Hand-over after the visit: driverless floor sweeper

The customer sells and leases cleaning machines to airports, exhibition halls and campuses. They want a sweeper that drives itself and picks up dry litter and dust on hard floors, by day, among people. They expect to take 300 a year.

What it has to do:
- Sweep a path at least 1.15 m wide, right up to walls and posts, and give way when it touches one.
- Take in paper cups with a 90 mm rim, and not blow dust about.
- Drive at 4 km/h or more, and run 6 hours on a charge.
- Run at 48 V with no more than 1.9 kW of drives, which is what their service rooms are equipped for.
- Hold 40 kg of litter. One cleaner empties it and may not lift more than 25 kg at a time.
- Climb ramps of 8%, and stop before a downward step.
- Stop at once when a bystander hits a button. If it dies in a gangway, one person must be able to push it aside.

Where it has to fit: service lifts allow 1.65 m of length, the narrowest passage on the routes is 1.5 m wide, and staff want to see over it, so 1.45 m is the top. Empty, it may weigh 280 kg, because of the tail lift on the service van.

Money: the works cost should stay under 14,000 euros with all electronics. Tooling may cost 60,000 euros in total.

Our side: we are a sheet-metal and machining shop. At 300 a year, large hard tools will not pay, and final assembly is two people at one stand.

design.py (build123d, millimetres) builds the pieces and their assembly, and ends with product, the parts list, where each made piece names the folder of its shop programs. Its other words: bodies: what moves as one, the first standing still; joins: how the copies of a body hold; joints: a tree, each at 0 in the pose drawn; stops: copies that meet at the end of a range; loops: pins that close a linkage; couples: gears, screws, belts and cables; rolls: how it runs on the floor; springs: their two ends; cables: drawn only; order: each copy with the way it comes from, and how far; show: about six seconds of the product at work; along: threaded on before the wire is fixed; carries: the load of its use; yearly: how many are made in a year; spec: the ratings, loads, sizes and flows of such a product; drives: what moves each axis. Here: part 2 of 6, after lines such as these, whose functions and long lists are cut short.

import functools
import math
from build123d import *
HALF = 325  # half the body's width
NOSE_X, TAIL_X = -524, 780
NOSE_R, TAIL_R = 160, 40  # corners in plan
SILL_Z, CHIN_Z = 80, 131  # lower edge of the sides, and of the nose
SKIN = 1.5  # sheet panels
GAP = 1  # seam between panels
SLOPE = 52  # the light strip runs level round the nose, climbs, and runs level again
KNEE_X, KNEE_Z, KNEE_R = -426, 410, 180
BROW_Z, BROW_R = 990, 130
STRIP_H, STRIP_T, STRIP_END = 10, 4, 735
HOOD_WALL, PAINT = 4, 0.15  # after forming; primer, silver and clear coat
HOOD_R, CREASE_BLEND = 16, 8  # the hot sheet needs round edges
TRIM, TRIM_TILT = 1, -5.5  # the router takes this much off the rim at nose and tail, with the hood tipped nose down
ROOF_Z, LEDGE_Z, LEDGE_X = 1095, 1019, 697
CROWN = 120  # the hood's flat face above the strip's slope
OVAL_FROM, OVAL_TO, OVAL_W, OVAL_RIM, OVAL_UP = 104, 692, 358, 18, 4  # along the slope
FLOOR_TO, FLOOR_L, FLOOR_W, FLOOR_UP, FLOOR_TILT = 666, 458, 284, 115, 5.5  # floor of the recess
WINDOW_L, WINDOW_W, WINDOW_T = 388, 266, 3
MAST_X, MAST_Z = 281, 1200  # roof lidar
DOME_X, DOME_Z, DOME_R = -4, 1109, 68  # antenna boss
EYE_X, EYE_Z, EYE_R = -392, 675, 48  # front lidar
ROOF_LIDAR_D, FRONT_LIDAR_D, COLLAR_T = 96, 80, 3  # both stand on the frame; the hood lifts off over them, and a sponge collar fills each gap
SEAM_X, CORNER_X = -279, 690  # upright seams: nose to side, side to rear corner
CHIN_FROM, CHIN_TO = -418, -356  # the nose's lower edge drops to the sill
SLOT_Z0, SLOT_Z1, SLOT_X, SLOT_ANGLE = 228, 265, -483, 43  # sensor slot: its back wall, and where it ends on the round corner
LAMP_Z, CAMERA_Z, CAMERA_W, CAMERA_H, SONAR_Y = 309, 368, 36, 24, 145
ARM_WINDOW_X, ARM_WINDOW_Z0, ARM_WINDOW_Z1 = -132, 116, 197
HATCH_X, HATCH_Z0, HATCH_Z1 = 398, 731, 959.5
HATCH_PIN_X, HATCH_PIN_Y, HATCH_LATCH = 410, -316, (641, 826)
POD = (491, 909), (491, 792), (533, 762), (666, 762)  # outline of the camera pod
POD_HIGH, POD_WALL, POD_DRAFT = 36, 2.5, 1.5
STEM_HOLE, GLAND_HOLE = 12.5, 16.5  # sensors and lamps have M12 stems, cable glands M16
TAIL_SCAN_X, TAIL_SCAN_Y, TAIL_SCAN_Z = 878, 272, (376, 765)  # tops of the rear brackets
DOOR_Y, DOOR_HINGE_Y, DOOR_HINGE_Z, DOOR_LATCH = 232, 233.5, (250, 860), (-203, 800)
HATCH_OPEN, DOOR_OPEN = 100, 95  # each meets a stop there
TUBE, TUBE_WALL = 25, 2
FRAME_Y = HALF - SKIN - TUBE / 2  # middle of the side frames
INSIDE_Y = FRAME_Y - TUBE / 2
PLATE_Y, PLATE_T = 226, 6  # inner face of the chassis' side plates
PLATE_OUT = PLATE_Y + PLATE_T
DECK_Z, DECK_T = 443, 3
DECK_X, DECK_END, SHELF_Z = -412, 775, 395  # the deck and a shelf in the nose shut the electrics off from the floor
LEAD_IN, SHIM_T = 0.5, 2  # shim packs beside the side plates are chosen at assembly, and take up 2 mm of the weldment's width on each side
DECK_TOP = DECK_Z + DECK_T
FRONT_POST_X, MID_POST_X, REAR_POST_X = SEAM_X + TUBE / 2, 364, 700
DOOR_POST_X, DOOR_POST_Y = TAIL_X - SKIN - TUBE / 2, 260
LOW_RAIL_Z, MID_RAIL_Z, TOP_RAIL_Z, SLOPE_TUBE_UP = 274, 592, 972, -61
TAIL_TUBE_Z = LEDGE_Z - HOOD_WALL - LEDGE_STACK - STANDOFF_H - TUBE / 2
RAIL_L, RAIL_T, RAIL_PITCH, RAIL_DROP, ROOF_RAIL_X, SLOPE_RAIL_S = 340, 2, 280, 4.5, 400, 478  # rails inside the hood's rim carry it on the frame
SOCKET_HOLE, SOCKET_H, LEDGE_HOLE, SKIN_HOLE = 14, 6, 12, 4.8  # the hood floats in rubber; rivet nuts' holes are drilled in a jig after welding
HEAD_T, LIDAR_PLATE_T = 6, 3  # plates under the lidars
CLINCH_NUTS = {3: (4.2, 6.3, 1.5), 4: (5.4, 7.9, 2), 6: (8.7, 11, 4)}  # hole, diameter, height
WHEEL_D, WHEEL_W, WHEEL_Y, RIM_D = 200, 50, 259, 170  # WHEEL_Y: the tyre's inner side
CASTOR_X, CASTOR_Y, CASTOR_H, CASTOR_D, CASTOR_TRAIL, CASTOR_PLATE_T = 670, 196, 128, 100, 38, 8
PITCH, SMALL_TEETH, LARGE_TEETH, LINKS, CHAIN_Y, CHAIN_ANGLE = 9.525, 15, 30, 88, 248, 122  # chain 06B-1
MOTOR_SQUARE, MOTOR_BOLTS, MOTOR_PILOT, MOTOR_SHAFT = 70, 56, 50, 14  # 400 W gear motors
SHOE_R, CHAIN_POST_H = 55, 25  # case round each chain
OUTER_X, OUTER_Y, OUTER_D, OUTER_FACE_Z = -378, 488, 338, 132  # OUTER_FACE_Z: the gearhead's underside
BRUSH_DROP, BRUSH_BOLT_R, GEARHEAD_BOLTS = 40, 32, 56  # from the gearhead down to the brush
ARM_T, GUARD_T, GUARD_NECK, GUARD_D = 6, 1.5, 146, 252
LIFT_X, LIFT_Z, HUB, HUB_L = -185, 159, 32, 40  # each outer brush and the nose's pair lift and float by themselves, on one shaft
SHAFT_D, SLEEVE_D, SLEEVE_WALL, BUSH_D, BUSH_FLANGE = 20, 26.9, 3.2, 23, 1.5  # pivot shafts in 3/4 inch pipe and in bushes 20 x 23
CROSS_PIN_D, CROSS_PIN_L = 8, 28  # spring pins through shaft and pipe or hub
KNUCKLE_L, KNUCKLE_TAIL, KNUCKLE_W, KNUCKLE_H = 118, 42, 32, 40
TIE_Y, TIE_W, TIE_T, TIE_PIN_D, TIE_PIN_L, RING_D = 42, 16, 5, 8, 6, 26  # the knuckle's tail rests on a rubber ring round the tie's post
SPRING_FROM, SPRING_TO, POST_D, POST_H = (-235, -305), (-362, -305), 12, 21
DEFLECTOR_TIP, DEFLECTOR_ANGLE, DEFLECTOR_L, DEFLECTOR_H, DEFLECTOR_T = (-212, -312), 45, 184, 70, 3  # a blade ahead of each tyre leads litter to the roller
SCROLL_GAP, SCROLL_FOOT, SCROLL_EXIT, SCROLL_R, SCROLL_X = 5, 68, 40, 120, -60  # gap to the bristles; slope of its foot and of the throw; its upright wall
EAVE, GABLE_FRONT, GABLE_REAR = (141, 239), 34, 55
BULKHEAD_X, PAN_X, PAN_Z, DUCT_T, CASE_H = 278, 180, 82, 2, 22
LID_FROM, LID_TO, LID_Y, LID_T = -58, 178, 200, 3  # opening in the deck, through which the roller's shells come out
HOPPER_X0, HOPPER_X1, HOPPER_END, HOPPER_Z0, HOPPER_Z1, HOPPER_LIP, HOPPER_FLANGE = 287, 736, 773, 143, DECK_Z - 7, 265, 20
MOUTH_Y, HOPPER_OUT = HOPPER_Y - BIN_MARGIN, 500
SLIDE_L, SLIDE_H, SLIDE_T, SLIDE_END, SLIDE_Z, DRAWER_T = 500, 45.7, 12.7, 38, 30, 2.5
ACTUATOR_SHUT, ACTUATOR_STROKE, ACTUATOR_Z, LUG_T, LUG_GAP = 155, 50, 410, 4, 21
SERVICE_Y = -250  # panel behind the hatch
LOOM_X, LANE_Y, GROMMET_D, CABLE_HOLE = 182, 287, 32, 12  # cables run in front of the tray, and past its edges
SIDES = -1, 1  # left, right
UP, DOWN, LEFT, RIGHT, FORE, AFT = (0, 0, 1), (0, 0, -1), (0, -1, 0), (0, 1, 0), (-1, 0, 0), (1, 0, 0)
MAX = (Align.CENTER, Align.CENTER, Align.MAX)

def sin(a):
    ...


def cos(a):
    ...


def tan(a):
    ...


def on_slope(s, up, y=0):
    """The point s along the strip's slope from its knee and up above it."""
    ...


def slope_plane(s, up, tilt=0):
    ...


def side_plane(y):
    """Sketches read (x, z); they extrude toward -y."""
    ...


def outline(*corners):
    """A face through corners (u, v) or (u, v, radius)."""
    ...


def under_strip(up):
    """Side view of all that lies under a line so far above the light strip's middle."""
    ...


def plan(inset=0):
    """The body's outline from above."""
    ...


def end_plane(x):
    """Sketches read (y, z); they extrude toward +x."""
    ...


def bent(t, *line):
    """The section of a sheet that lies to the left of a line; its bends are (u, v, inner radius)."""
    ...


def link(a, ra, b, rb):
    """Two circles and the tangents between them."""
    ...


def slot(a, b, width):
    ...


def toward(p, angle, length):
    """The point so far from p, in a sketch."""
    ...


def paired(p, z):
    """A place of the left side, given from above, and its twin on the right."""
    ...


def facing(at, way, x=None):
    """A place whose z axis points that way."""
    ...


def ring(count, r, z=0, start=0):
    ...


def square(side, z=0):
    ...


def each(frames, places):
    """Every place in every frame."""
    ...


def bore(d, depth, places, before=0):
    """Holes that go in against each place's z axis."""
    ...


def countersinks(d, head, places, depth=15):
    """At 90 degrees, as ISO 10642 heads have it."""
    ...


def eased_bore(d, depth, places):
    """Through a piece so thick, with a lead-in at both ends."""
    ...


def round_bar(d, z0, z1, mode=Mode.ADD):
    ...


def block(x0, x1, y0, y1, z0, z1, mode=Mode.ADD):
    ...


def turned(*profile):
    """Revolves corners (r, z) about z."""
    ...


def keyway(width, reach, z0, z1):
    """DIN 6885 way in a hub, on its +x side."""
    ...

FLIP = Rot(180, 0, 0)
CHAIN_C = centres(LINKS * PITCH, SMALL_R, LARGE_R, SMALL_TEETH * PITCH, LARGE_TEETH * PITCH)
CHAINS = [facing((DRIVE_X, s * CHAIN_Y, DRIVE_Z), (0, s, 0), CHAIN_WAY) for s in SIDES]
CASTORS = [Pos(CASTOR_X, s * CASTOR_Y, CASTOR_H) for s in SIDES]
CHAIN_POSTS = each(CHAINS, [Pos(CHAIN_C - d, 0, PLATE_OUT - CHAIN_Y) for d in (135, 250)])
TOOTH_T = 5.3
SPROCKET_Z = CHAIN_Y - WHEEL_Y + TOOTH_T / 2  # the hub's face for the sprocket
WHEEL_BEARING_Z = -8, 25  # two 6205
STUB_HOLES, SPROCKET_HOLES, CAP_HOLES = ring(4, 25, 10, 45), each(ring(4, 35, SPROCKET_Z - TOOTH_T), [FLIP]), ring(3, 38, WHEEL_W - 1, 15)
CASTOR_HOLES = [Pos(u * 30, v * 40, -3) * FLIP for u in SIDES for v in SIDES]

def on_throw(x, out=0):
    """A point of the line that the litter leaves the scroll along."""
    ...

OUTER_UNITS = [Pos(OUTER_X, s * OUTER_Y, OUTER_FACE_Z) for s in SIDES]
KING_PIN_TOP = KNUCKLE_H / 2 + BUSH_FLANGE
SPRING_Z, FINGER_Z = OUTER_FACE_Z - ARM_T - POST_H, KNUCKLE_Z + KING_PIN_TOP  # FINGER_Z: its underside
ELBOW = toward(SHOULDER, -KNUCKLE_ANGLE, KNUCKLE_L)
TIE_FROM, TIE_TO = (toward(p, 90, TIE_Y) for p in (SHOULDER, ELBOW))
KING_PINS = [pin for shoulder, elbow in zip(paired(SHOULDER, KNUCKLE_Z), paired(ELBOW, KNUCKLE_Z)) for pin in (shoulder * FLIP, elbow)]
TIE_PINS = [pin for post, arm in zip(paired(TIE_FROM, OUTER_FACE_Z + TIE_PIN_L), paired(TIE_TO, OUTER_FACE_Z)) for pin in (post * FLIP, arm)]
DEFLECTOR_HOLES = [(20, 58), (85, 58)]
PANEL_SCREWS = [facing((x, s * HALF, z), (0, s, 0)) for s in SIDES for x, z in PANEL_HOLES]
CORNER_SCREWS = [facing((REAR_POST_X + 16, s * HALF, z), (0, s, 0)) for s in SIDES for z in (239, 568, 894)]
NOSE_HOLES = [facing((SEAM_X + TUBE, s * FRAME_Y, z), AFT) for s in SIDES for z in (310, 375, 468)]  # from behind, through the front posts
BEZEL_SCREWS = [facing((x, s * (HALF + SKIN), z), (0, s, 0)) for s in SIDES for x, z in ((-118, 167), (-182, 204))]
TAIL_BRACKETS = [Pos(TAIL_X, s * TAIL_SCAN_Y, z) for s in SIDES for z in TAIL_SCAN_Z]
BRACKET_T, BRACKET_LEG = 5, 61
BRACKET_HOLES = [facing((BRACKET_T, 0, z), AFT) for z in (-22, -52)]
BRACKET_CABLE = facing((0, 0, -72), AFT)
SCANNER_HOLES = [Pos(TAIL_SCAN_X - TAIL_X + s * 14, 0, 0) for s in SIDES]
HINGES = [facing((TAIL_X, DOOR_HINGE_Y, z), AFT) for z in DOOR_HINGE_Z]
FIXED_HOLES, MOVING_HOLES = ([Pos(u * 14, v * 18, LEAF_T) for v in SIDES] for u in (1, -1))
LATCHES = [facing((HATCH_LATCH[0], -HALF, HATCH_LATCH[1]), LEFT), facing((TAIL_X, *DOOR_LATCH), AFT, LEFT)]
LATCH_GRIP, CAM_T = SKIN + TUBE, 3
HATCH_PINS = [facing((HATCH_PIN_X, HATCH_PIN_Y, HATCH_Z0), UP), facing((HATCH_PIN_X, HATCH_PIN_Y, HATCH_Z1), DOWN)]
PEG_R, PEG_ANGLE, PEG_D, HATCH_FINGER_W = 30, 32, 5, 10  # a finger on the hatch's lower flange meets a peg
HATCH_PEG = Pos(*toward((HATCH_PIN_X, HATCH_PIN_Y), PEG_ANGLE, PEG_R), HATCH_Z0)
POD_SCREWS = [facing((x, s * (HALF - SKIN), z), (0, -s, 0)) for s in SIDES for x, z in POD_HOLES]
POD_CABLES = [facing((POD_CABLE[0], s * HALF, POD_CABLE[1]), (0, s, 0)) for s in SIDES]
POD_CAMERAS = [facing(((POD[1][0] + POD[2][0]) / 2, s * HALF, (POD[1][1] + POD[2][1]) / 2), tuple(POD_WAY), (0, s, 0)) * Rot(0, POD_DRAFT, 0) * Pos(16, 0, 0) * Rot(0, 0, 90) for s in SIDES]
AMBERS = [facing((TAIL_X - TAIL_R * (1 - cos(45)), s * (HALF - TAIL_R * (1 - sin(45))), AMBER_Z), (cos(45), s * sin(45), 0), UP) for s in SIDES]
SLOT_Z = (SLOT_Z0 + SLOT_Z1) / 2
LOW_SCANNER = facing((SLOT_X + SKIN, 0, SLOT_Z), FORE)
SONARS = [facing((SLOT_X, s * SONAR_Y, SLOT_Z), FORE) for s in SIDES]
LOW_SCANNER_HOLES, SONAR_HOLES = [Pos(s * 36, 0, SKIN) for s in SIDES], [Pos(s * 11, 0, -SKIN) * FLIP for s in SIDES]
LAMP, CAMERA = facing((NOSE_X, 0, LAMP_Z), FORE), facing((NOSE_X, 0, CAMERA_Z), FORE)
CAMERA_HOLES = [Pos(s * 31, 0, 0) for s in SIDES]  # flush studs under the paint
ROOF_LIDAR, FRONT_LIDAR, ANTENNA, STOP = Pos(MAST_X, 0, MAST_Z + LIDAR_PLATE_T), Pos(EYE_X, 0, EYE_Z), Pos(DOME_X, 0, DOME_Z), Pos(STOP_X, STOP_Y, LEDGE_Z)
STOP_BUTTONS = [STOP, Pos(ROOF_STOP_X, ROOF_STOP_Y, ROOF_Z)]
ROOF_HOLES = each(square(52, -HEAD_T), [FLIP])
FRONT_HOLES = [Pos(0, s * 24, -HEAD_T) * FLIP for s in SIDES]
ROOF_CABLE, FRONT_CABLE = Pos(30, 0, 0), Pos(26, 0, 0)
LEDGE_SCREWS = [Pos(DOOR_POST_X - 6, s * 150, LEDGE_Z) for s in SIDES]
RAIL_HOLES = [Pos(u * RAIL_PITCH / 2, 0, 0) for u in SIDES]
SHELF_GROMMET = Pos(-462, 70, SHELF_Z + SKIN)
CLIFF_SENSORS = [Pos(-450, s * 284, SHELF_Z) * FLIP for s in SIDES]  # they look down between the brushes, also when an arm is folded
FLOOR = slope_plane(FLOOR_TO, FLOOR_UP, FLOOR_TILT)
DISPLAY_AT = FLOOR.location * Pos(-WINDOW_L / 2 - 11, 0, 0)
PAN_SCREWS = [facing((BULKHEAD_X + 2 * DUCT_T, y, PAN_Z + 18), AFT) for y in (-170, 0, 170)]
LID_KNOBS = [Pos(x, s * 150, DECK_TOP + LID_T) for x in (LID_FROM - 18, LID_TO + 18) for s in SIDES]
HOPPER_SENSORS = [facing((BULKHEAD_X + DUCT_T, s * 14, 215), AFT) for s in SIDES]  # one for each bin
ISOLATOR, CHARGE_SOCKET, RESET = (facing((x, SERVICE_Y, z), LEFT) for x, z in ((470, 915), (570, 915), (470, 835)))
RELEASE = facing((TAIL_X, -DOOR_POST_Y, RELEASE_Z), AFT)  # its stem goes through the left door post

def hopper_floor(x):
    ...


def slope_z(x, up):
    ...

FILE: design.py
def make_roller_lid():
    with BuildPart() as lid:
        with BuildSketch(Plane.XY.offset(DECK_TOP)):
            with Locations(((LID_FROM + LID_TO) / 2, 0)):
                RectangleRounded(LID_TO - LID_FROM + 68, 2 * LID_Y + 30, 8)
        extrude(amount=LID_T)
        bore(6.6, LID_T, LID_KNOBS)
    return lid.part


def make_lid_guide():
    """Carries the scroll's line on to the deck, and comes out with the lid."""
    x, back = LID_FROM + 3, 3  # back: it stands behind the line, so that nothing catches on its heel
    end = x + (DECK_TOP - on_throw(x, back + DUCT_T)[1]) / tan(SCROLL_EXIT)
    with BuildPart() as guide:
        with BuildSketch(side_plane(0)):
            add(bent(DUCT_T, (x, DECK_TOP), (*on_throw(x, back), DUCT_T), toward((end, DECK_TOP), SCROLL_EXIT - 90, DUCT_T)))
        extrude(amount=LID_Y - 4, both=True)
    return guide.part


def make_bulkhead():
    """A gable: its rear slope sheds the litter into the hopper, its front slope shuts the motor's bay over the baffle."""
    x, z = BULKHEAD_X + DUCT_T, HOPPER_LIP + 8
    run = (EAVE[1] + (x - EAVE[0]) * tan(GABLE_FRONT) - z) / (tan(GABLE_FRONT) + tan(GABLE_REAR))
    with BuildPart() as bulkhead:
        with BuildSketch(side_plane(0)):
            add(bent(DUCT_T, (x, PAN_Z + 5), (x, z, DUCT_T), (x - run, z + run * tan(GABLE_REAR), DUCT_T), EAVE))
        extrude(amount=PLATE_Y, both=True)
        with Locations(*[(x, s * PLATE_Y, round(hopper_floor(x) + SLIDE_Z)) for s in SIDES]):  # the slides' front ends reach through
            Box(10, 2 * SLIDE_T + 4, SLIDE_H + 4, mode=Mode.SUBTRACT)
        bore(STEM_HOLE, 5, HOPPER_SENSORS)
        bore(CLINCH_NUTS[4][0], 5, PAN_SCREWS)
    return bulkhead.part


def make_mouth_cheek():
    """Carries an upright of the lip seal."""
    with BuildPart() as cheek:
        block(BULKHEAD_X, BULKHEAD_X + DUCT_T, -PLATE_Y, -MOUTH_Y, HOPPER_LIP + 8 + DUCT_T * tan(GABLE_REAR), DECK_Z)
    return cheek.part


def make_castor_plate():
    with BuildPart() as plate:
        with BuildSketch(Plane.XY.offset(CASTOR_H)):
            edge = [(CASTOR_X + 35, 100, 30), (CASTOR_X - 55, 140, 10), (CASTOR_X - 55, INSIDE_Y, 10), (755, INSIDE_Y, 5), (TAIL_X - SKIN, DOOR_POST_Y + TUBE + 2, 3)]
            add(outline(*edge, *[(x, -y, r) for x, y, r in edge[::-1]]))
        extrude(amount=CASTOR_PLATE_T)
        bore(8, 15, each(CASTORS, CASTOR_HOLES))
    return plate.part


def lidar_head(d, holes, screw, cable):
    with BuildPart() as head:
        round_bar(d, -HEAD_T, 0)
        bore(screw, HEAD_T, holes)
        bore(GLAND_HOLE, HEAD_T, [cable])  # passes the lidar's plug
    return head.part


def make_mast_head():
    return lidar_head(ROOF_LIDAR_D, ROOF_HOLES, 5.5, ROOF_CABLE)


def make_stay_head():
    return lidar_head(FRONT_LIDAR_D, FRONT_HOLES, 4.5, FRONT_CABLE)


def make_deflector_arm():
    """Stands out from a side plate, ahead of the tyre."""
    root = (-PLATE_OUT - DEFLECTOR_TIP[1] + DEFLECTOR_T / 2 * cos(DEFLECTOR_ANGLE)) / sin(DEFLECTOR_ANGLE)
    middle = DEFLECTOR_HOLES[0][1]
    with BuildPart() as arm:
        with BuildSketch(side_plane(DECK_T / 2)):
            add(outline((4, 2 * middle - DEFLECTOR_H, 4), (root, 2 * middle - DEFLECTOR_H), (root, DEFLECTOR_H), (4, DEFLECTOR_H, 4)))
            with Locations(*DEFLECTOR_HOLES):
                Circle(2, mode=Mode.SUBTRACT)
        extrude(amount=DECK_T)
    return arm.part


def make_actuator_lug():
    with BuildPart() as lug:
        with BuildSketch(side_plane(LUG_T / 2)):
            add(outline((-22, DECK_Z - ACTUATOR_Z), (-11, -11, 8), (11, -11, 8), (22, DECK_Z - ACTUATOR_Z)))
            Circle(6.2 / 2, mode=Mode.SUBTRACT)
        extrude(amount=LUG_T)
    return lug.part


def make_hatch_lug():
    with BuildPart() as lug:
        with BuildSketch(Plane.XY.offset(HATCH_Z0 - PLATE_T)):
            x, y, peg = MID_POST_X + TUBE / 2, -FRAME_Y, HATCH_PEG.position
            add(outline((x, y - 11), (peg.X + 8, y - 11, 5), (peg.X + 8, peg.Y + 8, 5), (HATCH_PIN_X, peg.Y + 8), (x, y + 9)))
        extrude(amount=PLATE_T)
        bore(4, PLATE_T, [HATCH_PINS[0], HATCH_PEG])
    return lug.part


def make_service_panel():
    with BuildPart() as panel:
        with BuildSketch(end_plane(420)):
            add(bent(DUCT_T, (-INSIDE_Y, TOP_RAIL_Z), (SERVICE_Y, TOP_RAIL_Z, 2), (SERVICE_Y, 795)))
        extrude(amount=200)
        bore(22.5, 5, [ISOLATOR, CHARGE_SOCKET, RESET])
    return panel.part


# ---------------------------------------------------------------- hood
def nose_rim(angle, z):
    return (NOSE_X + NOSE_R * (1 - cos(angle)), HALF - NOSE_R * (1 - sin(angle)), z)


def slope_row(s, crease, crown_y, crease_y=258):
    return (on_slope(s, 5, HALF), on_slope(s, crease, crease_y), on_slope(s, CROWN, crown_y), 20, 1, 3)


def roof_row(x, crown_y=202):
    return ((x, HALF, BROW_Z + 5), (x, 262, 1066), (x, crown_y, ROOF_Z), 20, 1, 3)


# Each row: a point of the rim, of the shoulder's crease and of the crown's edge; the skirt's height; how far the shoulder swells; the skirt's lean.
HOOD_ROWS = [
    (nose_rim(4, 415), (-519, 164, 450), (-519, 60, 450), 18, 0, 3),
    (nose_rim(22, 415), (-511, 205, 467), (-510, 60, 470), 18, 0.1, 3),
    (nose_rim(42, 421), (-492, 236, 481), (-497, 60, 487), 19, 0.35, 5),
    (nose_rim(62, 436), (-468, 254, 502), (-487, 60, 508), 20, 0.7, 10),
    (nose_rim(78, 459), (-446, 262, 525), (-476, 60, 531), 20, 0.95, 12),
    (on_slope(94, 5, HALF), on_slope(96, 81, 264), on_slope(90, CROWN, 68), 20, 1, 7),
    slope_row(128, 78, 120, 264),
    slope_row(175, 73, 163, 263),
    slope_row(235, 67, 187, 260),
    slope_row(305, 62, 191),
    slope_row(650, 62, 191),
    ((5, HALF, 963), on_slope(700, 61, 258), on_slope(706, CROWN, 184), 20, 1, 3),
    ((35, HALF, 984), (-3, 259, 1036), (-50, 180, 1066), 20, 1, 3),
    ((65, HALF, 993), (42, 261, 1057), (4, 184, 1086), 20, 1, 3),
    roof_row(100),
    roof_row(TAIL_X + 20),
]
HOOD_BREAKS = 9, 10, 14  # the rows at which the straight runs begin and end
HOOD_STEPS = 4  # sections from row to row


def eased(rows):
    """Further rows between each two, on curves that never overshoot the given ones."""
    flat = [[*r[0], *r[1], *r[2], *r[3:]] for r in rows]
    spans = [math.dist(a[:3], b[:3]) for a, b in zip(flat, flat[1:])]
    rates = [[(v - u) / h for u, v in zip(a, b)] for a, b, h in zip(flat, flat[1:], spans)]
    up = (Vector(rows[0][1]) - Vector(rows[0][0])) * (rates[0][8] / (rows[0][1][2] - rows[0][0][2]))
    across = [0, rates[0][1], 0, up.X, rates[0][4], up.Z, up.X, 0, up.Z, 0, 0, 0]  # the skin leaves the nose's flat front without a crease
    slopes = [across, *([2 * p * q / (p + q) if p * q > 0 else 0 for p, q in zip(a, b)] for a, b in zip(rates, rates[1:])), rates[-1]]
    out = []
    for k, h in enumerate(spans):
        for t in (i / HOOD_STEPS for i in range(HOOD_STEPS)):
            out.append([a + (b - a) * t * t * (3 - 2 * t) + h * t * (1 - t) * (p - (p + q) * t) for a, b, p, q in zip(flat[k], flat[k + 1], slopes[k], slopes[k + 1])])
    return [*out, flat[-1]]


def hood_bands(row):
    """Half a section as three bands of points: skirt, shoulder, and the terrace that climbs to the crown."""
    rim, crease, crown, (skirt, swell, lean) = Vector(row[:3]), Vector(row[3:6]), Vector(row[6:9]), row[9:]
    chord = crease - rim
    upright = Vector(chord.X, 0, chord.Z).normalized()
    way = (chord.normalized() * (1 - swell) + (upright - Vector(0, tan(lean), 0)) * swell).normalized()
    top = rim + way * skirt
    belly = (top + crease) / 2 + (upright + Vector(0, 1, 0)) * 7 * swell
    step = crown - crease
    across = Vector(0, step.Y, 0)
    ts = [k / 8 for k in range(9)]
    return [[rim - way * 14, top],
            [top * (1 - t) ** 2 + belly * 2 * t * (1 - t) + crease * t * t for t in ts],
            [crease + across * t + (step - across) * (0.15 * t + 1.75 * t * t - 0.9 * t ** 3) for t in ts]]


def sunk(sections, wall):
    """The same sections, moved a wall's thickness into the hood."""
    out = []
    for k, bands in enumerate(sections):
        before, after = sections[max(k - 1, 0)], sections[min(k + 1, len(sections) - 1)]
        normals = [[(after[b][i] - before[b][i]).cross(band[max(i - 1, 0)] - band[min(i + 1, len(band) - 1)]).normalized()
                    for i in range(len(band))] for b, band in enumerate(bands)]
        along = after[2][-1] - before[2][-1]
        normals.append([Vector(-along.Z, 0, along.X).normalized()])
        for low, high in zip(normals, normals[1:]):  # creases are mitred
            low[-1] = high[0] = (low[-1] + high[0]) / (1 + low[-1].dot(high[0]))
        out.append([[p - n * wall for p, n in zip(band, ns)] for band, ns in zip(bands, normals)])
    for k, way in ((0, 1), (-1, -1)):  # both ends stay flat
        rim, crease = sections[k][0][0], sections[k][1][-1]
        inward = Vector(crease.Z - rim.Z, 0, rim.X - crease.X).normalized() * way
        out[k] = [[p + inward * (wall - (p - rim).dot(inward)) for p in band] for band in out[k]]
    return out


def band_curve(run):
    """One cubic through a band's ends and quarter points."""
    a, p, q, b = run[0], run[2], run[6], run[8]
    p, q = p * 64 - a * 27 - b, q * 64 - a - b * 27
    return Edge.make_bezier(a, (p * 3 - q) / 72, (q * 3 - p) / 72, b)


def hood_skin(wall):
    """Lofted round the nose and over the brow, straight between and behind them."""
    sections = [hood_bands(row) for row in eased(HOOD_ROWS)]
    wires = [hood_section(s, wall) for s in (sunk(sections, wall) if wall else sections)]
    nose, slope, brow = (HOOD_STEPS * k for k in HOOD_BREAKS)
    runs = [wires[:nose + 1], [wires[nose], wires[slope]], wires[slope:brow + 1], [wires[brow], wires[-1]]]
    return Solid(Shell([Face(wires[0]), *(face for run in runs for face in Shell.make_loft(run, len(run) == 2).faces()), Face(wires[-1])]))


def hood_section(bands, wall):
    """From rim to rim, with every crease blended."""
    other = [[Vector(p.X, -p.Y, p.Z) for p in band[::-1]] for band in bands[::-1]]
    curves = [Edge.make_line(*run) if len(run) == 2 else band_curve(run) for run in (*bands, [bands[-1][-1], other[0][0]], *other)]
    backs = [0, *(CREASE_BLEND - wall * min(tan((a % 1).get_angle(b % 0) / 2), 0.5) for a, b in zip(curves, curves[1:])), 0]
    curves = [curve.trim(start / curve.length, 1 - end / curve.length) for curve, start, end in zip(curves, backs, backs[1:])]
    blends = [Edge.make_bezier(a @ 1, a @ 1 + (a % 1) * 0.65 * back, b @ 0 - (b % 0) * 0.65 * back, b @ 0) for a, b, back in zip(curves, curves[1:], backs[1:])]
    return Wire([edge for pair in zip(curves, [*blends, Edge.make_line(curves[-1] @ 1, curves[0] @ 0)]) for edge in pair])


def pedestal_section(z, wall):
    """A flat front that leans back, and a round back."""
    drop = MAST_Z - z
    side, lean = 0.4, 1.0  # run of the flanks and of the front, for each millimetre down
    r = 54 + side * drop - wall * math.hypot(1, side)
    front = MAST_X - 82 - lean * drop + wall * math.hypot(1, lean)
    corner = HOOD_R + 6 - wall
    with BuildSketch(Plane.XY.offset(z)) as section:
        with BuildLine():
            ThreePointArc((MAST_X, -r), (MAST_X + r, 0), (MAST_X, r))
            FilletPolyline((MAST_X, r), (front, r), (front, -r), (MAST_X, -r), radius=corner)
        make_face()
    return section.sketch


def oval(plane, start, end, width):
    with BuildSketch(plane) as section:
        with Locations(((start + end) / 2, 0)):
            SlotOverall(end - start, width)
    return section.sketch


def face_on(body, plane):
    return min(body.faces().filter_by(GeomType.PLANE), key=lambda face: abs(plane.to_local_coords(face.center()).Z))


@functools.cache
def hood_body(wall):
    """The hood as a solid: its outside, or with a wall the room under it."""
    with BuildPart() as corners:  # what the tail's round corners take away
        with BuildSketch(Plane.XY.offset(BROW_Z - 20)):
            with Locations((TAIL_X, 0)):
                Rectangle(3 * TAIL_R, 2 * HALF + 100)
        extrude(amount=200)
        with BuildPart(mode=Mode.SUBTRACT) as ledge:
            with BuildSketch(Plane.XY.offset(BROW_Z - 25)):
                with Locations((TAIL_X - 250, 0)):
                    RectangleRounded(503 - 2 * wall, 2 * (HALF + 4 - wall), TAIL_R + 4 - wall)
            extrude(amount=LEDGE_Z + 0.2 - wall - BROW_Z + 25, taper=3)
            fillet(ledge.edges().group_by(Axis.Z)[-1], HOOD_R - wall)
    with BuildPart() as pedestal:
        loft([pedestal_section(z - wall, wall) for z in (ROOF_Z - 10, MAST_Z)], ruled=True)
        fillet(pedestal.edges().group_by(Axis.Z)[-1], HOOD_R - wall)
        block(MAST_X - 200, MAST_X + 130, -130, 130, ROOF_Z - 20, ROOF_Z - wall - 0.6)  # the foot flares out to just under the roof
        fillet(pedestal.edges(Select.NEW), 25 + wall)
    with BuildPart() as boss:
        with Locations((DOME_X, 0, DOME_Z - wall)):
            r = DOME_R - wall / cos(12) + wall * tan(12)
            Cone(r + 90 * tan(12), r, 90, align=MAX)
        fillet(boss.edges().group_by(Axis.Z)[-1], HOOD_R - wall)
    with BuildPart() as ring:
        less = wall * tan(15)
        loft([oval(slope_plane(0, CROWN + OVAL_UP - wall - drop), OVAL_FROM + less - drop / tan(30), OVAL_TO - less + drop / tan(30), OVAL_W - 2 * less + 2 * drop / tan(30)) for drop in (0, OVAL_UP + 1.2)], ruled=True)
        fillet(face_on(ring, slope_plane(0, CROWN + OVAL_UP - wall)).edges(), 12 - wall)
    with BuildPart() as recess:
        end, side = wall * tan(17), wall * tan(29)
        mouth = oval(slope_plane(0, CROWN + OVAL_UP - wall), OVAL_FROM + OVAL_RIM + 8 - end, OVAL_TO - OVAL_RIM + 6 + end, OVAL_W - 2 * OVAL_RIM + 2 * side)
        loft([mouth, oval(FLOOR.offset(-wall), -FLOOR_L - wall * tan(13), wall * tan(14), FLOOR_W + 2 * side)], ruled=True)
        extrude(mouth, amount=20)
    with BuildPart() as cone:
        for drop in (wall, 100):  # steep in front, flared behind
            with BuildSketch(Plane.XY.offset(EYE_Z - drop)):
                with Locations((EYE_X + drop * 0.16 - wall * 0.04, 0)):
                    Circle(EYE_R + drop * 0.22 - wall * 1.03)
        loft(ruled=True)
        fillet(cone.edges().group_by(Axis.Z)[-1], HOOD_R - wall)
    with BuildPart() as body:
        add(hood_skin(wall))
        with BuildSketch(side_plane(0)):  # the slope down to the tail's ledge
            foot, low = LEDGE_X - wall * tan(22.5), LEDGE_Z - wall
            add(outline((foot - 170, low + 170), (foot, low, HOOD_R + wall), (TAIL_X + 60, low), (TAIL_X + 60, low + 170)))
        extrude(amount=HALF + 60, both=True, mode=Mode.SUBTRACT)
        fillet(body.edges(Select.NEW).filter_by(lambda edge: edge.center().X < TAIL_X), HOOD_R - wall)
        add(corners.part, mode=Mode.SUBTRACT)
        add(pedestal.part)
        add(boss.part)
        fillet(body.edges(Select.NEW), 8 + wall)
        add(ring.part)
        fillet(body.edges(Select.NEW), 10 + wall)
        add(recess.part, mode=Mode.SUBTRACT)
        fillet(face_on(body, FLOOR.offset(-wall)).edges(), 14 + wall)
        fillet(face_on(body, slope_plane(0, CROWN + OVAL_UP - wall)).inner_wires()[0].edges(), HOOD_R - wall)
        add(cone.part)
        fillet(body.edges(Select.NEW), 10 + wall)
    return body.part


PORT_WAY = Vector(HOOD_ROWS[0][0][2] - HOOD_ROWS[0][1][2], 0, HOOD_ROWS[0][1][0] - HOOD_ROWS[0][0][0]).normalized()
PORT = facing(((HOOD_ROWS[0][0][0] + HOOD_ROWS[0][1][0]) / 2, 0, (HOOD_ROWS[0][0][2] + HOOD_ROWS[0][1][2]) / 2), tuple(PORT_WAY))
SCREEN_L, SCREEN_W, SCREEN_R = 246, 184, 10  # opening for a 12.1 inch display
HOOD_HOLES = [(LEDGE_HOLE, LEDGE_SCREWS), (STEM_HOLE, [ANTENNA, PORT]), (22.5, STOP_BUTTONS)]
LIDAR_HOLES = [(d, place * Rot(0, -TRIM_TILT, 0)) for d, place in ((ROOF_LIDAR_D + 8, Pos(MAST_X, 0, MAST_Z)), (FRONT_LIDAR_D + 5, FRONT_LIDAR))]  # routed as the hood lies tipped
LIDAR_HOLE_DEEP = 18


def rim_z(x):
    """Height of the lower edge round the nose, and at the tail."""
    start, r = KNEE_X - KNEE_R * tan(SLOPE / 2), KNEE_R - STRIP_H / 2
    run = min(max(x - start, 0), r * sin(SLOPE))
    return min(KNEE_Z + KNEE_R - math.sqrt(r * r - run * run) + max(x - start - run, 0) * tan(SLOPE), BROW_Z + STRIP_H / 2)


def trim_line(s):
    """Points of the trimmed rim on one side as the hood lies tipped: round the nose, where the cut runs out, and round the tail."""
    front, rear, r = NOSE_X + NOSE_R, TAIL_X - TAIL_R - 2.5, TAIL_R + 2.5 - TRIM
    nose = [(front - (NOSE_R - TRIM) * cos(7.5 * k), HALF - NOSE_R + (NOSE_R - TRIM) * sin(7.5 * k)) for k in range(13)]
    tail = [(rear + r * cos(a), HALF - TAIL_R + r * sin(a)) for a in (90, 45, 0)]
    return [[(Rot(0, TRIM_TILT, 0) * Pos(x, s * y, rim_z(x))).position for x, y in run] for run in (nose, [(front + 8, HALF + 1)], tail)]


def make_hood():
    with BuildPart() as hood:
        add(hood_body(0))
        with BuildSketch(Plane(Rot(0, -TRIM_TILT, 0))):
            with BuildLine():
                nose, (out,), tail = ([(p.X, p.Y) for p in run] for run in trim_line(1))
                for k in range(0, len(nose) - 1, 2):
                    ThreePointArc(nose[k:k + 3])
                Polyline(nose[-1], out, tail[0])
                ThreePointArc(tail)
                mirror(about=Plane.XZ)
                for x, y in nose[0], tail[-1]:
                    Line((x, -y), (x, y))
            make_face()
        extrude(amount=2 * MAST_Z, mode=Mode.INTERSECT)
        with BuildSketch(side_plane(0)):
            add(under_strip(STRIP_H / 2))
        extrude(amount=HALF + 20, both=True, mode=Mode.SUBTRACT)
        add(hood_body(HOOD_WALL), mode=Mode.SUBTRACT)
        with BuildSketch(Plane(DISPLAY_AT)):
            RectangleRounded(SCREEN_L, SCREEN_W, SCREEN_R)
        extrude(amount=2 * HOOD_WALL, both=True, mode=Mode.SUBTRACT)
        for d, places in HOOD_HOLES:
            bore(d, HOOD_WALL + 1, places, 1)
        for d, place in LIDAR_HOLES:
            bore(d, LIDAR_HOLE_DEEP, [place], 10)
    return hood.part


def make_hood_rail():
    """Bonded inside the hood's rim, along x."""
    corner = HALF - HOOD_WALL / cos(3) - FRAME_Y + RAIL_DROP * tan(3), 0
    with BuildPart() as rail:
        with BuildSketch(end_plane(-RAIL_L / 2)):
            add(bent(RAIL_T, (-10, 0), (*corner, 2.5), toward(corner, 93, 16)))
        extrude(amount=RAIL_L)
        bore(5.5, 0, RAIL_HOLES, RAIL_T)
    return rail.part


def make_light_strip():
    with BuildPart() as strip:
        with BuildSketch(Plane.XY.offset(KNEE_Z - 20)):
            add(plan())
            add(plan(STRIP_T), mode=Mode.SUBTRACT)
        extrude(amount=BROW_Z)
        with BuildSketch(side_plane(0)):
            add(under_strip(STRIP_H / 2))
            add(under_strip(-STRIP_H / 2), mode=Mode.SUBTRACT)
        extrude(amount=HALF + 20, both=True, mode=Mode.INTERSECT)
        block(STRIP_END, TAIL_X + 10, -2 * HALF, 2 * HALF, 0, MAST_Z, Mode.SUBTRACT)
    return strip.part


def make_window():
    with BuildPart() as window:
        with BuildSketch():
            SlotOverall(WINDOW_L, WINDOW_W)
        extrude(amount=WINDOW_T)
    return window.part


def make_lidar_plate():
    with BuildPart() as plate:
        with BuildSketch():
            add(outline((-64, -56, 10), (56, -56, 54), (56, 56, 54), (-64, 56, 10)))
            Circle(ROOF_LIDAR_D / 2 + COLLAR_T - 0.5, mode=Mode.SUBTRACT)
        extrude(amount=LIDAR_PLATE_T)
    return plate.part


# ---------------------------------------------------------------- skin
PANEL_UP = -STRIP_H / 2 - 0.5  # top edge of the panels, under the strip
TAIL_TOP = BROW_Z + STRIP_H / 2 - GAP


def on_nose(s, angle, z):
    """A place on the nose's round corner, facing out."""
    x, y, _ = nose_rim(angle, z)
    return facing((x, s * y, z), (-cos(angle), s * sin(angle), 0), UP)


def make_nose():
    high = SLOT_Z1 - SLOT_Z0
    end = SLOT_ANGLE - math.degrees(high / 2 / NOSE_R)
    with BuildPart() as nose:
        with BuildSketch(Plane.XY.offset(SILL_Z)):
            side = [(SEAM_X, HALF - 22), (SEAM_X, HALF, SKIN), (NOSE_X, HALF, NOSE_R - SKIN)]
            add(bent(SKIN, *side, *[(p[0], -p[1], *p[2:]) for p in side[::-1]]))
        extrude(amount=slope_z(SEAM_X - 2 * SKIN - 1, PANEL_UP) - SILL_Z)
        with BuildSketch(side_plane(0)):
            add(under_strip(PANEL_UP))
            add(outline((NOSE_X - 10, 0), (CHIN_TO, 0), (CHIN_TO, SILL_Z), (CHIN_FROM, CHIN_Z, 25), (NOSE_X - 10, CHIN_Z)), mode=Mode.SUBTRACT)
        extrude(amount=HALF + 20, both=True, mode=Mode.INTERSECT)
        with BuildSketch(Plane.XY.offset(SLOT_Z0)):  # sensor slot
            x, y = NOSE_X + NOSE_R, HALF - NOSE_R
            tip = (x - 2 * NOSE_R * cos(end), y + 2 * NOSE_R * sin(end))
            add(outline((x, y), tip, (NOSE_X - 200, 0), (tip[0], -tip[1]), (x, -y)))
        extrude(amount=high, mode=Mode.SUBTRACT)
        bore(high, 10, [on_nose(s, end, SLOT_Z) for s in SIDES], 5)
        block(NOSE_X - 1, NOSE_X + 5, -CAMERA_W / 2, CAMERA_W / 2, CAMERA_Z - CAMERA_H / 2, CAMERA_Z + CAMERA_H / 2, Mode.SUBTRACT)
        block(SEAM_X - 3, SEAM_X + 1, -HALF, HALF, 0, SLOT_Z0, Mode.SUBTRACT)  # the flanges let the arms by
        block(SEAM_X - 3, SEAM_X + 1, 6 - HALF, HALF - 6, SHELF_Z, DECK_TOP + 2, Mode.SUBTRACT)  # and the deck
        bore(STEM_HOLE, 5, [LAMP])
        bore(3, 5, each([CAMERA], CAMERA_HOLES))
        bore(CLINCH_NUTS[4][0], TUBE + 5, NOSE_HOLES)
    return nose.part


def make_nose_shelf():
    """Laps under the deck's front flange."""
    with BuildPart() as shelf:
        with BuildSketch(Plane.XY.offset(SHELF_Z)):
            add(plan(SKIN))
            with Locations((DECK_X + 7, 0)):
                Rectangle(2 * TAIL_X, 2 * HALF, align=(Align.MIN, Align.CENTER), mode=Mode.SUBTRACT)
        extrude(amount=SKIN)
        bore(STEM_HOLE, SKIN, CLIFF_SENSORS)
        bore(GROMMET_D, SKIN, [SHELF_GROMMET])
    return shelf.part


LINER_Y = 255


def make_slot_liner():
    with BuildPart() as liner:
        with BuildSketch(side_plane(0)):
            add(bent(SKIN, (NOSE_X, SLOT_Z1), (SLOT_X, SLOT_Z1, SKIN), (SLOT_X, SLOT_Z0, SKIN), (NOSE_X, SLOT_Z0)))
        extrude(amount=LINER_Y, both=True)
        with BuildSketch():
            add(plan(SKIN))
        extrude(amount=KNEE_Z, mode=Mode.INTERSECT)
        block(SLOT_X - 1, SLOT_X + 3, -27, 27, SLOT_Z - 13.5, SLOT_Z + 13.5, Mode.SUBTRACT)
        bore(3.4, 5, each([LOW_SCANNER], LOW_SCANNER_HOLES) + each(SONARS, SONAR_HOLES))
        bore(8.5, 5, SONARS)
    return liner.part


def pod_holes(s):
    bore(4, 5, POD_SCREWS[2:] if s > 0 else POD_SCREWS[:2])
    bore(CABLE_HOLE, 5, [POD_CABLES[s > 0]])


def side_panel(s):
    with BuildPart() as panel:
        with BuildSketch(side_plane(s * (HALF - SKIN / 2))):
            add(under_strip(PANEL_UP))
            add(outline((SEAM_X + GAP, SILL_Z, 2), (CORNER_X - GAP / 2, SILL_Z, 2), (CORNER_X - GAP / 2, MAST_Z), (SEAM_X + GAP, MAST_Z)), mode=Mode.INTERSECT)
            add(outline((NOSE_X, ARM_WINDOW_Z0), (ARM_WINDOW_X, ARM_WINDOW_Z0, 4), (ARM_WINDOW_X, ARM_WINDOW_Z1, 4), (NOSE_X, ARM_WINDOW_Z1)), mode=Mode.SUBTRACT)
            if s < 0:
                add(outline((HATCH_X, HATCH_Z0, 3), (TAIL_X, HATCH_Z0), (TAIL_X, HATCH_Z1), (HATCH_X, HATCH_Z1, 3)), mode=Mode.SUBTRACT)
        extrude(amount=SKIN / 2, both=True)
        bore(SKIN_HOLE, 5, PANEL_SCREWS)
        bore(CLINCH_NUTS[3][0], 5, BEZEL_SCREWS)
        if s > 0:  # a second pod, on the plain panel
            pod_holes(s)
    return panel.part


def make_left_panel():
    return side_panel(-1)


def make_right_panel():
    return side_panel(1)


def make_arm_bezel():
    with BuildPart() as bezel:
        with BuildSketch(side_plane(-HALF)):
            x0, x1, z0, z1 = SEAM_X + 4, ARM_WINDOW_X + 21, ARM_WINDOW_Z0 - 14, ARM_WINDOW_Z1 + 14
            add(outline((x0, z0, 3), (x1, z0, 5), (x1, z1, 5), (x0, z1, 3), (x0, ARM_WINDOW_Z1), (ARM_WINDOW_X, ARM_WINDOW_Z1, 4), (ARM_WINDOW_X, ARM_WINDOW_Z0, 4), (x0, ARM_WINDOW_Z0)))
        extrude(amount=SKIN)
        bore(3.4, 5, BEZEL_SCREWS[:2])
    return bezel.part


def rear_corner(s):
    line = [(CORNER_X + GAP / 2, s * HALF), (TAIL_X, s * HALF, TAIL_R - SKIN), (TAIL_X, s * (DOOR_POST_Y - TUBE))]
    with BuildPart() as corner:
        with BuildSketch(Plane.XY.offset(SILL_Z)):
            add(bent(SKIN, *line[::-s]))
        extrude(amount=TAIL_TOP - SILL_Z)
        block(CORNER_X, STRIP_END + GAP, 0, s * 2 * HALF, BROW_Z + PANEL_UP, MAST_Z, Mode.SUBTRACT)
        bore(SKIN_HOLE, 5, CORNER_SCREWS + each(HINGES, FIXED_HOLES))
        bore(6.6, BRACKET_T + 3, each(TAIL_BRACKETS, BRACKET_HOLES))
        bore(CABLE_HOLE, 6, each(TAIL_BRACKETS, [BRACKET_CABLE]))
        bore(13, 6, AMBERS)
        bore(22.5, 5, [RELEASE])
    return corner.part


def make_left_corner():
    return rear_corner(-1)


def make_right_corner():
    return rear_corner(1)


def make_hatch():
    x0, x1, z0, z1 = HATCH_X + 3, CORNER_X - GAP, HATCH_Z0 + 0.5, HATCH_Z1 - GAP
    with BuildPart() as hatch:
        with BuildSketch(end_plane(x0)):
            add(bent(SKIN, (-HALF + 18, z1), (-HALF, z1, SKIN), (-HALF, z0, SKIN), (-HALF + 18, z0)))
        extrude(amount=REAR_POST_X - TUBE - 5 - x0)
        block(x0, x1, -HALF, -HALF + SKIN, z0 + 3.5, z1 - 3.5)  # lies on the rear post
        with BuildSketch(Plane.XY.offset(z0)):  # the finger that stops it
            pin, way = (HATCH_PIN_X, HATCH_PIN_Y), PEG_ANGLE + HATCH_OPEN + math.degrees(math.asin((HATCH_FINGER_W + PEG_D) / 2 / PEG_R))
            add(slot(pin, toward(pin, way, PEG_R), HATCH_FINGER_W))
        extrude(amount=SKIN)
        bore(5.2, 0, HATCH_PINS, 5)
        bore(16.5, 5, LATCHES[:1])
        pod_holes(-1)
    return hatch.part


POD_DOWN = Vector(POD[3][1] - POD[0][1], 0, POD[0][0] - POD[3][0]).normalized()  # the pod is a wedge that rises from its long edge
POD_RISE = (POD_HIGH - 1) / POD_DOWN.dot(Vector(POD[1][0] - POD[0][0], 0, POD[1][1] - POD[0][1]))
POD_TOP = Plane((POD[0][0], -HALF - 1, POD[0][1]), z_dir=Vector(LEFT) - POD_DOWN * POD_RISE)


def pod_body(wall):
    """The left pod's outside, or with a wall the room under it."""
    with BuildPart() as body:
        with BuildSketch(side_plane(-HALF)):
            add(outline(*[(*p, 4) for p in POD]))
            if wall:
                offset(amount=-wall)
        extrude(amount=POD_HIGH + 2, taper=POD_DRAFT)
        split(bisect_by=POD_TOP.offset(-wall), keep=Keep.BOTTOM)
    return body.part


def pod_shell():
    with BuildPart() as shell:
        add(pod_body(0))
        add(pod_body(POD_WALL), mode=Mode.SUBTRACT)
        with BuildPart():  # bosses
            with Locations(*each(POD_SCREWS[:2], [Pos(0, 0, -SKIN)])):
                Cone(3.5 + POD_HIGH * tan(POD_DRAFT / 2), 3.5, POD_HIGH, align=MAX)
            split(bisect_by=POD_TOP.offset(-1), keep=Keep.BOTTOM)
        with Locations(*POD_SCREWS[:2]):  # cored, with draft, for the screws
            Cone(2.45 / 2, 2.8 / 2, 18, align=MAX, mode=Mode.SUBTRACT)
    return shell.part


def make_left_pod():
    with BuildPart() as pod:
        add(pod_shell())
        bore(STEM_HOLE, POD_WALL + 1, POD_CAMERAS[:1], 1)
    return pod.part


def make_right_pod():
    with BuildPart() as pod:
        mirror(make_left_pod(), about=Plane.XZ)
    return pod.part


def make_rear_door():
    z0, z1 = CASTOR_H + 20, TAIL_TUBE_Z - 20
    with BuildPart() as door:
        block(TAIL_X - SKIN, TAIL_X, -DOOR_Y + 3.5, DOOR_Y, SILL_Z, TAIL_TOP)
        with BuildSketch(Plane.XY.offset(z0)):  # stiffening flange
            add(bent(SKIN, (TAIL_X - 14, -DOOR_Y), (TAIL_X, -DOOR_Y, SKIN), (TAIL_X, 0)))
        extrude(amount=z1 - z0)
        with BuildSketch(end_plane(TAIL_X - SKIN)):  # the fan blows out here
            with Locations((0, 680)):
                with GridLocations(95, 14, 3, 12):
                    SlotOverall(80, 7)
        extrude(amount=SKIN, mode=Mode.SUBTRACT)
        bore(4.5, 6, each(HINGES, MOVING_HOLES))
        bore(16.5, 5, LATCHES[1:])
    return door.part


def make_latch_cam():
    with BuildPart() as cam:
        with BuildSketch(Plane.XY.offset(-LATCH_GRIP - CAM_T)):
            add(link((0, 0), 11, (38, 0), 8))
            Rectangle(8.2, 8.2, mode=Mode.SUBTRACT)
        extrude(amount=CAM_T)
    return cam.part


def make_tail_bracket():
    reach = TAIL_SCAN_X - TAIL_X
    with BuildPart() as bracket:
        with BuildSketch(side_plane(0)):
            add(bent(BRACKET_T, (reach + 41, -14), (reach + 27, 0, 1.5 * BRACKET_T), (0, 0, 1.5 * BRACKET_T), (0, -BRACKET_LEG)))
        extrude(amount=30, both=True)
        with BuildSketch(Plane.XY.offset(-BRACKET_LEG)):
            edge = [(-1, 15), (14, 15), (reach - 30, 26), (reach + 50, 26)]
            add(outline(*edge, *[(x, -y) for x, y in edge[::-1]]))
        extrude(amount=BRACKET_LEG, mode=Mode.INTERSECT)
        bore(5.5, BRACKET_T, BRACKET_HOLES)
        bore(3.4, BRACKET_T, SCANNER_HOLES)
    return bracket.part


# ---------------------------------------------------------------- wheels
STUB_CLIP = WHEEL_Y - PLATE_OUT + WHEEL_BEARING_Z[1] + 15  # groove DIN 471 25 x 1.2
STUB_SHOULDER, STUB_END, STUB_SEAT = WHEEL_Y - PLATE_OUT + WHEEL_BEARING_Z[0], STUB_CLIP + 4.5, 24.985  # 25 g6: the inner rings stand still under the load, and the wheel slides on by hand

STUB_PROFILE = [(STUB_SEAT / 2 - 1, STUB_END), (STUB_SEAT / 2, STUB_END - 1), (STUB_SEAT / 2, STUB_SHOULDER), (15.5, STUB_SHOULDER), (15.5, 10), (34.5, 10), (35, 9.5), (35, 0)]
CAP_T = 2
HUB_SEAT, HUB_BORE = 25.99, 23  # radii: 52 N7, and between the bearings
HUB_INNER = [(28.5, SPROCKET_Z - 5), (29, SPROCKET_Z - 4.5), (29, SPROCKET_Z), (40, SPROCKET_Z), (40, 0), (RIM_D / 2 - 1, 0), (RIM_D / 2, 1)]
HUB_INNER_BORE = [(HUB_SEAT + 0.5, SPROCKET_Z - 5), (HUB_SEAT, SPROCKET_Z - 4.5), (HUB_SEAT, WHEEL_BEARING_Z[0] + 15), (HUB_BORE, WHEEL_BEARING_Z[0] + 15)]
HUB_OUTER_BORE = [(RIM_D / 2 - 4, WHEEL_W), (RIM_D / 2 - 4, WHEEL_W - 1 - CAP_T), (HUB_SEAT + 1, WHEEL_W - 1 - CAP_T), (HUB_SEAT, WHEEL_W - 2 - CAP_T), (HUB_SEAT, WHEEL_BEARING_Z[1]), (HUB_BORE, WHEEL_BEARING_Z[1])]


def tapped(d, depth, places):
    """Blind: the thread, and the tap drill beyond it."""
    core = d - {3: 0.5, 4: 0.7, 5: 0.8, 6: 1}[d]
    bore(d, depth, places)
    bore(core, depth + 3, places)
    with Locations(*each(places, [Pos(0, 0, -depth - 3)])):
        Cone(0, core / 2, core / 2 / tan(59), align=MAX, mode=Mode.SUBTRACT)


def make_stub_axle():
    with BuildPart() as stub:
        turned((0, 0), (0, STUB_END), *STUB_PROFILE)
        with BuildSketch(Plane.XY.offset(STUB_CLIP)):
            Circle(15)
            Circle(23.9 / 2, mode=Mode.SUBTRACT)
        extrude(amount=1.3, mode=Mode.SUBTRACT)
        countersinks(6.6, 13.5, STUB_HOLES)
    return stub.part


SPACER_L, SPACER_BORE, SPACER_D, SPACER_RIM = WHEEL_BEARING_Z[1] - WHEEL_BEARING_Z[0] - 15, 25.2, 31, 4


def make_bearing_spacer():
    """Between the inner rings; its rim keeps it on the hub's axis while the wheel slides on."""
    with BuildPart() as spacer:
        round_bar(SPACER_D, 0, SPACER_L)
        round_bar(2 * HUB_BORE - 1, (SPACER_L - SPACER_RIM) / 2, (SPACER_L + SPACER_RIM) / 2)
        round_bar(SPACER_BORE, 0, SPACER_L, Mode.SUBTRACT)
    return spacer.part


def make_wheel_hub():
    with BuildPart() as hub:
        turned(*HUB_INNER, (RIM_D / 2, WHEEL_W - 1), (RIM_D / 2 - 1, WHEEL_W), *HUB_OUTER_BORE, *HUB_INNER_BORE[::-1])
        tapped(5, 13, each(SPROCKET_HOLES, [Pos(0, 0, -TOOTH_T)]))
        tapped(4, 11, each(CAP_HOLES, [Pos(0, 0, -CAP_T)]))
    return hub.part


def make_tyre():
    """Vulcanised onto the hub."""
    r = RIM_D / 2
    with BuildPart() as tyre:
        turned((r - 1, 0), (WHEEL_D / 2, 0, 7), (WHEEL_D / 2, WHEEL_W, 7), (r - 1, WHEEL_W), (r, WHEEL_W - 1), (r, 1))
    return tyre.part


CASE_FOOT = PLATE_OUT - CHAIN_Y  # across the chain's plane


def make_chain_shoe():
    """Two make a hoop round a chain; only their legs reach the side plate, so that the skirt slides in behind."""
    with BuildPart() as shoe:
        with BuildSketch(Plane.XY.offset(CASE_FOOT)):
            leg = CHAIN_C / 2 - 0.5
            add(bent(DUCT_T, (leg, -SHOE_R), (-SHOE_R, -SHOE_R, SHOE_R - 3), (-SHOE_R, SHOE_R, SHOE_R - 3), (leg, SHOE_R)))
        extrude(amount=CHAIN_POST_H)
        block(-2 * SHOE_R, 5, -2 * SHOE_R, 2 * SHOE_R, CASE_FOOT, CASE_FOOT + 6, Mode.SUBTRACT)
    return shoe.part


def make_chain_guard():
    """Shuts the hoop from the tyre up; it swings about the motor's sprocket and comes off with the wheel in place."""
    with BuildPart() as guard:
        with BuildSketch(Plane.XY.offset(CASE_FOOT + CHAIN_POST_H)) as face:
            add(slot((0, 0), (CHAIN_C, 0), 2 * (SHOE_R + DUCT_T)))
            Circle(26, mode=Mode.SUBTRACT)  # the sprocket's hub, wherever the motor is set
            with Locations((CHAIN_C, 0)):
                Circle(WHEEL_D / 2 + 3, mode=Mode.SUBTRACT)
            fillet(face.vertices().group_by(Axis.X)[-1], 3)
        extrude(amount=SKIN)
        bore(5.5, 0, each([CHAINS[0].inverse()], CHAIN_POSTS[:2]), 40)
    return guard.part


def make_wheel_cap():
    with BuildPart() as cap:
        round_bar(RIM_D - 16, WHEEL_W - 1 - CAP_T, WHEEL_W - 1)
        bore(4.5, 5, CAP_HOLES)
    return cap.part


# ---------------------------------------------------------------- disc brushes
BRUSH_HUB = [(14.5, -14), (15, -14.5), (15, -BRUSH_DROP + 8), (41.5, -BRUSH_DROP + 8), (42, -BRUSH_DROP + 7.5), (42, -BRUSH_DROP)]
BRUSH_HOLES = each(ring(3, BRUSH_BOLT_R, -BRUSH_DROP - 12, 60), [FLIP])
GUARD_TOP = -ARM_T - GUARD_T
GUARD_LINE = [(0, GUARD_TOP), (GUARD_NECK / 2 - GUARD_T, GUARD_TOP, 4), (GUARD_NECK / 2 - GUARD_T, -35, 4), (GUARD_D / 2 - 1, -75)]  # its inside


def make_brush_hub():
    with BuildPart() as hub:
        turned((0, -BRUSH_DROP), (0, BRUSH_HUB[0][1]), *BRUSH_HUB)
        countersinks(MOTOR_SHAFT, MOTOR_SHAFT + 2 * LEAD_IN, [Pos(0, 0, BRUSH_HUB[0][1])], BRUSH_DROP)
        keyway(5, 9.3, -BRUSH_DROP, 0)
        bore(6, 21, BRUSH_HOLES)
    return hub.part


def make_brush_guard():
    with BuildPart() as guard:
        revolve(Plane.XZ * bent(GUARD_T, *GUARD_LINE), Axis.Z)
        bore(24, 10, [Pos()])
        bore(5.5, 10, square(GEARHEAD_BOLTS))
    return guard.part


def make_arm_plate():
    """Its neck is waisted, so that it passes the nose's corner as it folds."""
    centre, waist = (OUTER_X, -OUTER_Y), (-270, -410)
    with BuildPart() as arm:
        with BuildSketch(Plane.XY.offset(OUTER_FACE_Z - ARM_T)):
            add([link(ELBOW, 20, centre, 45), link(TIE_TO, 14, ELBOW, 20), link(SPRING_FROM, 11, TIE_TO, 14), link(SPRING_FROM, 11, waist, 22), outline(SPRING_FROM, waist, ELBOW, TIE_TO)])
            with Locations(centre):
                Circle(81)
        extrude(amount=ARM_T)
        bore(SHAFT_D + 0.2, 40, KING_PINS[1:2])
        bore(POST_D + 0.2, 10, paired(SPRING_FROM, OUTER_FACE_Z)[:1])
        bore(6, 10, TIE_PINS[1:2])
        bore(24, 10, OUTER_UNITS[:1])
        bore(5.5, 10, each(OUTER_UNITS[:1], square(GEARHEAD_BOLTS)))
    return arm.part


KING_PIN_FOOT, KING_PIN_END = -KING_PIN_TOP - ARM_T, KING_PIN_TOP + 0.7  # the knuckle's end play


def make_king_pin():
    """Welded into the finger or the arm."""
    with BuildPart() as pin:
        round_bar(SHAFT_D, KING_PIN_FOOT, KING_PIN_END)
        chamfer(pin.edges().group_by(Axis.Z)[-1], 1)
        tapped(6, 16, [Pos(0, 0, KING_PIN_END)])
    return pin.part


POST_NECK, POST_GROOVE, POST_BEYOND = 7, 5, 6
POSTS = {"Arm post": POST_H, "Spring post": FINGER_Z - SPRING_Z}  # from the plate to the groove


def spring_post(name):
    """Takes a hook of the arm's spring."""
    with BuildPart() as post:
        round_bar(POST_D, -ARM_T, POSTS[name] + POST_BEYOND)
        chamfer(post.edges().group_by(Axis.Z)[-1], 1)
        with BuildSketch(Plane.XY.offset(POSTS[name])):
            Circle(POST_D)
            Circle(POST_NECK / 2, mode=Mode.SUBTRACT)
        extrude(amount=POST_GROOVE / 2, both=True, mode=Mode.SUBTRACT)
    return post.part


def make_arm_post():
    return spring_post("Arm post")


def make_spring_post():
    return spring_post("Spring post")


TIE_POST_L, RING_L = FINGER_Z + ARM_T - OUTER_FACE_Z - TIE_PIN_L, 30


def make_tie_post():
    """Hangs from the finger."""
    with BuildPart() as post:
        round_bar(SHAFT_D, -TIE_POST_L, 0)
        chamfer(post.edges().group_by(Axis.Z)[-1], 1)
        tapped(6, 10, [Pos()])
    return post.part


def make_tie():
    with BuildPart() as tie:
        with BuildSketch():
            add(slot((0, 0), (KNUCKLE_L, 0), TIE_W))
            with Locations((0, 0), (KNUCKLE_L, 0)):
                Circle(TIE_PIN_D / 2 + 0.05, mode=Mode.SUBTRACT)
        extrude(amount=TIE_T / 2, both=True)
    return tie.part


KNUCKLE_BORES, KNUCKLE_END = [Pos(x, 0, KNUCKLE_H / 2) for x in (0, KNUCKLE_L)], KNUCKLE_L + KNUCKLE_W / 2


def make_knuckle():
    with BuildPart() as knuckle:
        block(-KNUCKLE_TAIL, KNUCKLE_END, -KNUCKLE_W / 2, KNUCKLE_W / 2, -KNUCKLE_H / 2, KNUCKLE_H / 2)
        eased_bore(BUSH_D, KNUCKLE_H, KNUCKLE_BORES)  # reamed for the bushes
    return knuckle.part


HUB_BORE_AT, HUB_PIN_AT = Pos(0, 0, HUB_L / 2), facing((0, HUB / 2, 0), RIGHT)


def make_lift_hub():
    """The left one is pinned to the shaft, the right one turns on it."""
    with BuildPart() as hub:
        Box(HUB, HUB, HUB_L)
        eased_bore(BUSH_D, HUB_L, [HUB_BORE_AT])  # reamed for the bushes
        bore(CROSS_PIN_D, HUB, [HUB_PIN_AT])
    return hub.part
